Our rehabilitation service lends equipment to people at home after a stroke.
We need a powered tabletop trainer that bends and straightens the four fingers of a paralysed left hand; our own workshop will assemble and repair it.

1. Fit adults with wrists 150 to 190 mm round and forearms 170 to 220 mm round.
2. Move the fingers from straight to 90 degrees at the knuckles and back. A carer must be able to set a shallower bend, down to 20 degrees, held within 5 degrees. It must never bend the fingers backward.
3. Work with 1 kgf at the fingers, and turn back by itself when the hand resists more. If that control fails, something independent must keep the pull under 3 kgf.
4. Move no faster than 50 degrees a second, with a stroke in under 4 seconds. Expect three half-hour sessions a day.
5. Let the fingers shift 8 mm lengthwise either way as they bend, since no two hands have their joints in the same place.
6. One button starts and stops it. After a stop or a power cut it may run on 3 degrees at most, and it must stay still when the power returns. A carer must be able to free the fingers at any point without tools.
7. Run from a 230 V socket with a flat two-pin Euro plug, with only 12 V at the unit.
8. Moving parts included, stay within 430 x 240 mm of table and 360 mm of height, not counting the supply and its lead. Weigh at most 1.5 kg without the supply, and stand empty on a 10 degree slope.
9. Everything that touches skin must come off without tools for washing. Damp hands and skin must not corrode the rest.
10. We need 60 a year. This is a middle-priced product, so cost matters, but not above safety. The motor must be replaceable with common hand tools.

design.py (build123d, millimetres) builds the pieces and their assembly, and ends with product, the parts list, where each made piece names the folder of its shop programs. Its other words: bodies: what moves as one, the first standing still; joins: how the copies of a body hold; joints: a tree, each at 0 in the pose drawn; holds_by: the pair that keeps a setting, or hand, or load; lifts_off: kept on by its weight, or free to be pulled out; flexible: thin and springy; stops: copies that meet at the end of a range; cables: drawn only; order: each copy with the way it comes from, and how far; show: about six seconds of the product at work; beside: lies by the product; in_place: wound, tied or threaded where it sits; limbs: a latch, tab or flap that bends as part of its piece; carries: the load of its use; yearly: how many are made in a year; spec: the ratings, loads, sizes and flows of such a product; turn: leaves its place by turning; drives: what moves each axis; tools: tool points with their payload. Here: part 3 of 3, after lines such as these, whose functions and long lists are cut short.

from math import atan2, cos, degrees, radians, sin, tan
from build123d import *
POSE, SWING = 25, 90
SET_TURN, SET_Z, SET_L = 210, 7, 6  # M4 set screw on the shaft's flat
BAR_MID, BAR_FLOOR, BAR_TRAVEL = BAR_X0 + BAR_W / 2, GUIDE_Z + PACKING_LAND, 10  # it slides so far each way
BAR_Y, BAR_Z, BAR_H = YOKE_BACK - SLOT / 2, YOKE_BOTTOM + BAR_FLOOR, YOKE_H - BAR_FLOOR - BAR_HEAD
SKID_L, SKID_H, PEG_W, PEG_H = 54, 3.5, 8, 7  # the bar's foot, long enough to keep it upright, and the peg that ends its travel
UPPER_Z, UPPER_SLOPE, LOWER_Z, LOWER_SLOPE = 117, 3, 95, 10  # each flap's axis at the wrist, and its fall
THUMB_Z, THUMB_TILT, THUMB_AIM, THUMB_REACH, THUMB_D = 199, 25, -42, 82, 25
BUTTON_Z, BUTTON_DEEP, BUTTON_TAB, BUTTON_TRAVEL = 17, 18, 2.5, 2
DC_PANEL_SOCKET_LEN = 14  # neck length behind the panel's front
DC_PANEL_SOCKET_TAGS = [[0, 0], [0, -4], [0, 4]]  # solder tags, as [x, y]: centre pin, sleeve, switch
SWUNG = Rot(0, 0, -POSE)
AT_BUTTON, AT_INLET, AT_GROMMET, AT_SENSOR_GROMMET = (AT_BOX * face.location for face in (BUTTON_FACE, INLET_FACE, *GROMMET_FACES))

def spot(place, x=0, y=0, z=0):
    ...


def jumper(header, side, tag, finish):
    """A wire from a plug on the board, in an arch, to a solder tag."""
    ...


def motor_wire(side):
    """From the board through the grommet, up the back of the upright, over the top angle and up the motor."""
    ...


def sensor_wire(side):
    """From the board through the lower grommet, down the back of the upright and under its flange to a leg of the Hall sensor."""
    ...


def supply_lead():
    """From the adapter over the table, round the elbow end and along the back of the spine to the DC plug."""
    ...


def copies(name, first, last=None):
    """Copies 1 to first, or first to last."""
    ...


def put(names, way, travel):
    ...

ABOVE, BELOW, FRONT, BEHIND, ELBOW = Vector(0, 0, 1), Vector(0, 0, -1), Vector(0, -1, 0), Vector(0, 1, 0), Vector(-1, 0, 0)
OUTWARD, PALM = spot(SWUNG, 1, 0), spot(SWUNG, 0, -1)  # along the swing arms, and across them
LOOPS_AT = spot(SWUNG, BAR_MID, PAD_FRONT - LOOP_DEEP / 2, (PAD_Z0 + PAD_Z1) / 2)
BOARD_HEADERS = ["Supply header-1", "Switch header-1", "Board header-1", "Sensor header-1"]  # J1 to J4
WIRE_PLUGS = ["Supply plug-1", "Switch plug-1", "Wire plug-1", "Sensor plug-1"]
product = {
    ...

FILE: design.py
    # The gears give way at 2 N m, so the bridge limits the current; the program runs the motor at up to 45 of its 48 degrees a second, and at 15 toward each end.
    "drives": [{"joint": "swing", "by": ["Gear motor-1", "Gear motor shaft-1"], "rated": 1.0, "peak": 1.05, "speed": 45, "brake": False}],
    "tools": [{"on": "Finger bar-1", "at": list(LOOPS_AT), "payload_kg": 1}],  # a level pull of 1 kgf, not a weight
    # 12 V, 2 A: adapter, lead, DC socket, J1, fuse F1 (0.25 A) and diode D1. The push switch on J2 only starts and stops; it feeds the bridge and the relay K1.
    # Plugs: J1 is a 2-pin PH and J2 a 3-pin PH (2 A), each with two 0.2 mm2 wires; J3 is a 2-pin XH and J4 a 3-pin XH (3 A).
    # Stop: when the switch opens, the supply fails or U2 resets, K1 drops within 5 ms, takes the motor off the bridge and shorts it. From 45 degrees a second
    # the frame runs on 1.4 degrees at most, and the contacts (2 A) carry 1.6 A for a moment. There is no holding brake or fan.
    # 5 V, 20 mA: regulator U1, ahead of the switch, for the microcontroller U2, the current amplifier U4, the Hall sensor, the knob and the bridge's reference.
    # U2 starts only after it has seen the switch open: nothing moves when the power comes back. Its watchdog and brown-out reset are always on.
    # Gear motor: H-bridge U3, K1, J3, two 0.35 mm2 wires. With half the torque lost in the gears, assumed, it gives 6.9 N m an ampere over its idle current of about 0.08 A.
    # Angle: the Hall sensor, three 0.14 mm2 wires, J4. It reads the frame's true angle, within about 2 degrees; a bend ends at the arc that the knob RV1 shows.
    # Force: the shunt R7 in the motor's lead, read through U4. The program takes off the idle current, which the maker stores with the frame empty, and what
    # speeds up the rotor, and reverses at 0.096 A, 0.66 N m: 10.2 to 14.7 N at the middle finger's loop over the bar's travel.
    # Second limit: the bridge holds the current under 0.233 A, 1.05 N m, by a shunt of its own, R1.
    "cables": [
        supply_lead(),
        jumper("supply", -1, spot(AT_INLET, 1.1, 0, -DC_PANEL_SOCKET_LEN - 3), "red pvc"),
        jumper("supply", 1, spot(AT_INLET, 1.1, DC_PANEL_SOCKET_TAGS[1][1], -DC_PANEL_SOCKET_LEN - 3), "black pvc"),
        *[jumper("button", side, spot(AT_BUTTON, side * BUTTON_TAB, -1.2, -BUTTON_DEEP - 3), "red pvc") for side in (-1, 1)],
        *[motor_wire(side) for side in (-1, 1)],
        *[sensor_wire(side) for side in (-1, 0, 1)],
    ],
    # The motor, hub and set screws get medium threadlocker, since the torque reverses at each stroke.
    "order": [
        {"put": ["Upright-1"]},
        put("Front foot-1", ELBOW, 20), put(copies("Front foot rivet", 2), FRONT, 16),
        put("Spine-1", BEHIND, 10), put(copies("Spine rivet", 4), FRONT, 16),
        put("Rear foot-1", ELBOW, 20), put(copies("Rear foot rivet", 2), FRONT, 16),
        put(copies("Rubber pad", 4), BELOW, 5),
        put("Pivot plate-1", ABOVE, 15), put(copies("Upright rivet", 4, 6), ABOVE, 12),
        put("Top angle-1", BEHIND, 10), put(copies("Upright rivet", 3), FRONT, 12),
        {"group": "drive", "steps": [
            {"put": ["Gear motor-1", "Gear motor shaft-1"]},
            put("Motor shelf-1", BELOW, 25), put(copies("Motor washer", 4), BELOW, 25), put(copies("Motor screw", 4), BELOW, 25)]},
        put("@drive", ABOVE, 25), put(copies("Shelf rivet", 2), ABOVE, 12),
        {"group": "catch", "steps": [{"put": ["Latch-1"]}, put("Catch rivet-1", PALM, 10)]},
        {"group": "swing", "steps": [
            {"put": ["Yoke-1"]}, put("Pivot bush-1", BELOW, 8), put("Ring magnet-1", BELOW, 8),
            put("Hub-1", ABOVE, 10), put(copies("Hub screw", 3), BELOW, 12),
            put("Lower arm-1", BELOW, 18), put(copies("Arm rivet", 2), BELOW, 12),
            put("Upper arm-1", ABOVE, 18), put(copies("Arm rivet", 3, 4), ABOVE, 12),
            put("Keeper packing-1", PALM, 20), put("Keeper-1", PALM, 20), put(copies("Keeper rivet", 2), -PALM, 12)]},
        put("@swing", BELOW, 16),
        put("Pivot sleeve-1", BELOW, 10), put("Pivot washer-1", ABOVE, 10), put("Pivot screw-1", ABOVE, 20), put("Pivot nut-1", BELOW, 12),
        put("Set screw-1", OUTWARD.rotate(Axis.Z, SET_TURN), 10),
        {"group": "sensor", "steps": [{"put": ["Sensor holder-1"]}, put("Hall sensor-1", BELOW, 8)]},
        put("@sensor", BELOW, 12), put("Holder screw-1", BEHIND, 12),
        {"group": "board", "steps": [{"put": ["Control board-1"]}, put(BOARD_HEADERS, BEHIND, 8), put(["Arc potentiometer-1", "Arc potentiometer shaft-1"], BEHIND, 8)]},
        {"group": "box", "steps": [
            {"put": ["Control box-1"]}, put(copies("Insert", 2), FRONT, 8),
            put(["Push switch-1", "Push switch button-1"], ABOVE, 28), {"put": ["Switch nut-1"], "path": [[0, 0, -22], [0, 28, 0]]},
            put("@board", BEHIND, 35), put(copies("Tapping screw", 4), BEHIND, 35), put(copies("Grommet", 2), -ELBOW, 8),
            put(["DC socket-1", "Socket contacts-1"], ELBOW, 22), {"put": ["Socket nut-1"], "path": [[17, 0, 0], [0, 22, 0]]},
            put(WIRE_PLUGS, BEHIND, 25), {"put": copies("Relief tie", 2), "in_place": "tied"}]},
        put("@box", BEHIND, 10), put(copies("Box screw", 2), FRONT, 12),
        put("Box lid-1", BEHIND, 22), put(copies("Tapping screw", 5, 8), BEHIND, 12), put("Arc knob-1", BEHIND, 16),
        put("Terminal tape-1", ABOVE, 10), {"put": ["Motor tape-1"], "in_place": "wound"},
        {"put": ["Gearbox tie-1", "Angle tie-1", *copies("Upright tie", 2)], "in_place": "tied"},
        # Every seam is sewn flat on the bench, before the soft pieces meet any metal.
        {"group": "glove", "steps": [{"put": ["Finger pad-1"]}, put("Elastic back band-1", PALM, 10), *[put(name, PALM, 25) for name in copies("Finger loop", 4)]]},
        {"group": "wrist strap", "steps": [{"put": ["Wrist strap-1"]}, put("Closure-1", ELBOW, 30), put("Hand pad-1", -ELBOW, 50), put("Anchor-1", BEHIND, 5)]},
        {"group": "forearm strap", "steps": [{"put": ["Forearm strap-1"]}, put("Wide closure-1", spot(Rot(0, -UPPER_SLOPE, 0), -1), 60), put("Anchor-2", FRONT, 5)]},
        {"group": "thumb strap", "steps": [{"put": ["Thumb strap-1"]}, put(["Thumb closure-1", "Anchor-3"], spot(Rot(0, THUMB_TILT, 0), z=1), 30)]},
        {"group": "bar", "steps": [{"put": ["Finger bar-1"]}, {"put": ["@glove"], "in_place": "threaded"}]},
        {"put": ["@bar"], "turn": {"at": list(spot(SWUNG, BAR_MID + SKID_L / 2, BAR_Y, BAR_Z)), "axis": list(-PALM), "angle": 17}, "path": [[0, 0, 10], list(PALM * 40)]},
        put("Latch packing-1", PALM, 20), put("@catch", PALM, 20), put(copies("Latch rivet", 2), -PALM, 12),
        {"put": ["@wrist strap"], "in_place": "threaded"},
        put("Cuff anchor-1", FRONT, 5), put("Cuff-1", FRONT, 90), {"put": ["@forearm strap"], "in_place": "wound"}, {"put": ["@thumb strap"], "in_place": "wound"},
        put(["Adapter-1", *copies("Adapter pin", 2)], FRONT, 30), put("DC plug-1", ELBOW, 12), {"put": ["Spine tie-1"], "in_place": "tied"},
    ],
    "show": [
        {"move": {"button": BUTTON_TRAVEL}, "seconds": 0.3},
        {"move": {"swing": SWING, "bar": -BAR_TRAVEL}, "seconds": 3},
        {"move": {"swing": 0, "bar": 0}, "seconds": 3},
        {"move": {"button": 0}, "seconds": 0.3},
    ],
    "carries": [{"on": ["Cuff-1"], "newtons": 20}],  # forearm and hand
    "beside": ["Adapter-1", *copies("Adapter pin", 2)],
    "spec": {
        "grams": 1050,
        "volts": 12, "watts": 3.3,  # at the current limit, from a 24 W adapter
        # The fingers' pull of 1 kgf goes back into the strapped arm, not into the table.
        "loads": [{"on": "Finger bar-1", "newtons": 9.8, "way": list(PALM), "at": list(LOOPS_AT)}, {"joint": "swing", "newton_metres": 1.05}],
    },
}
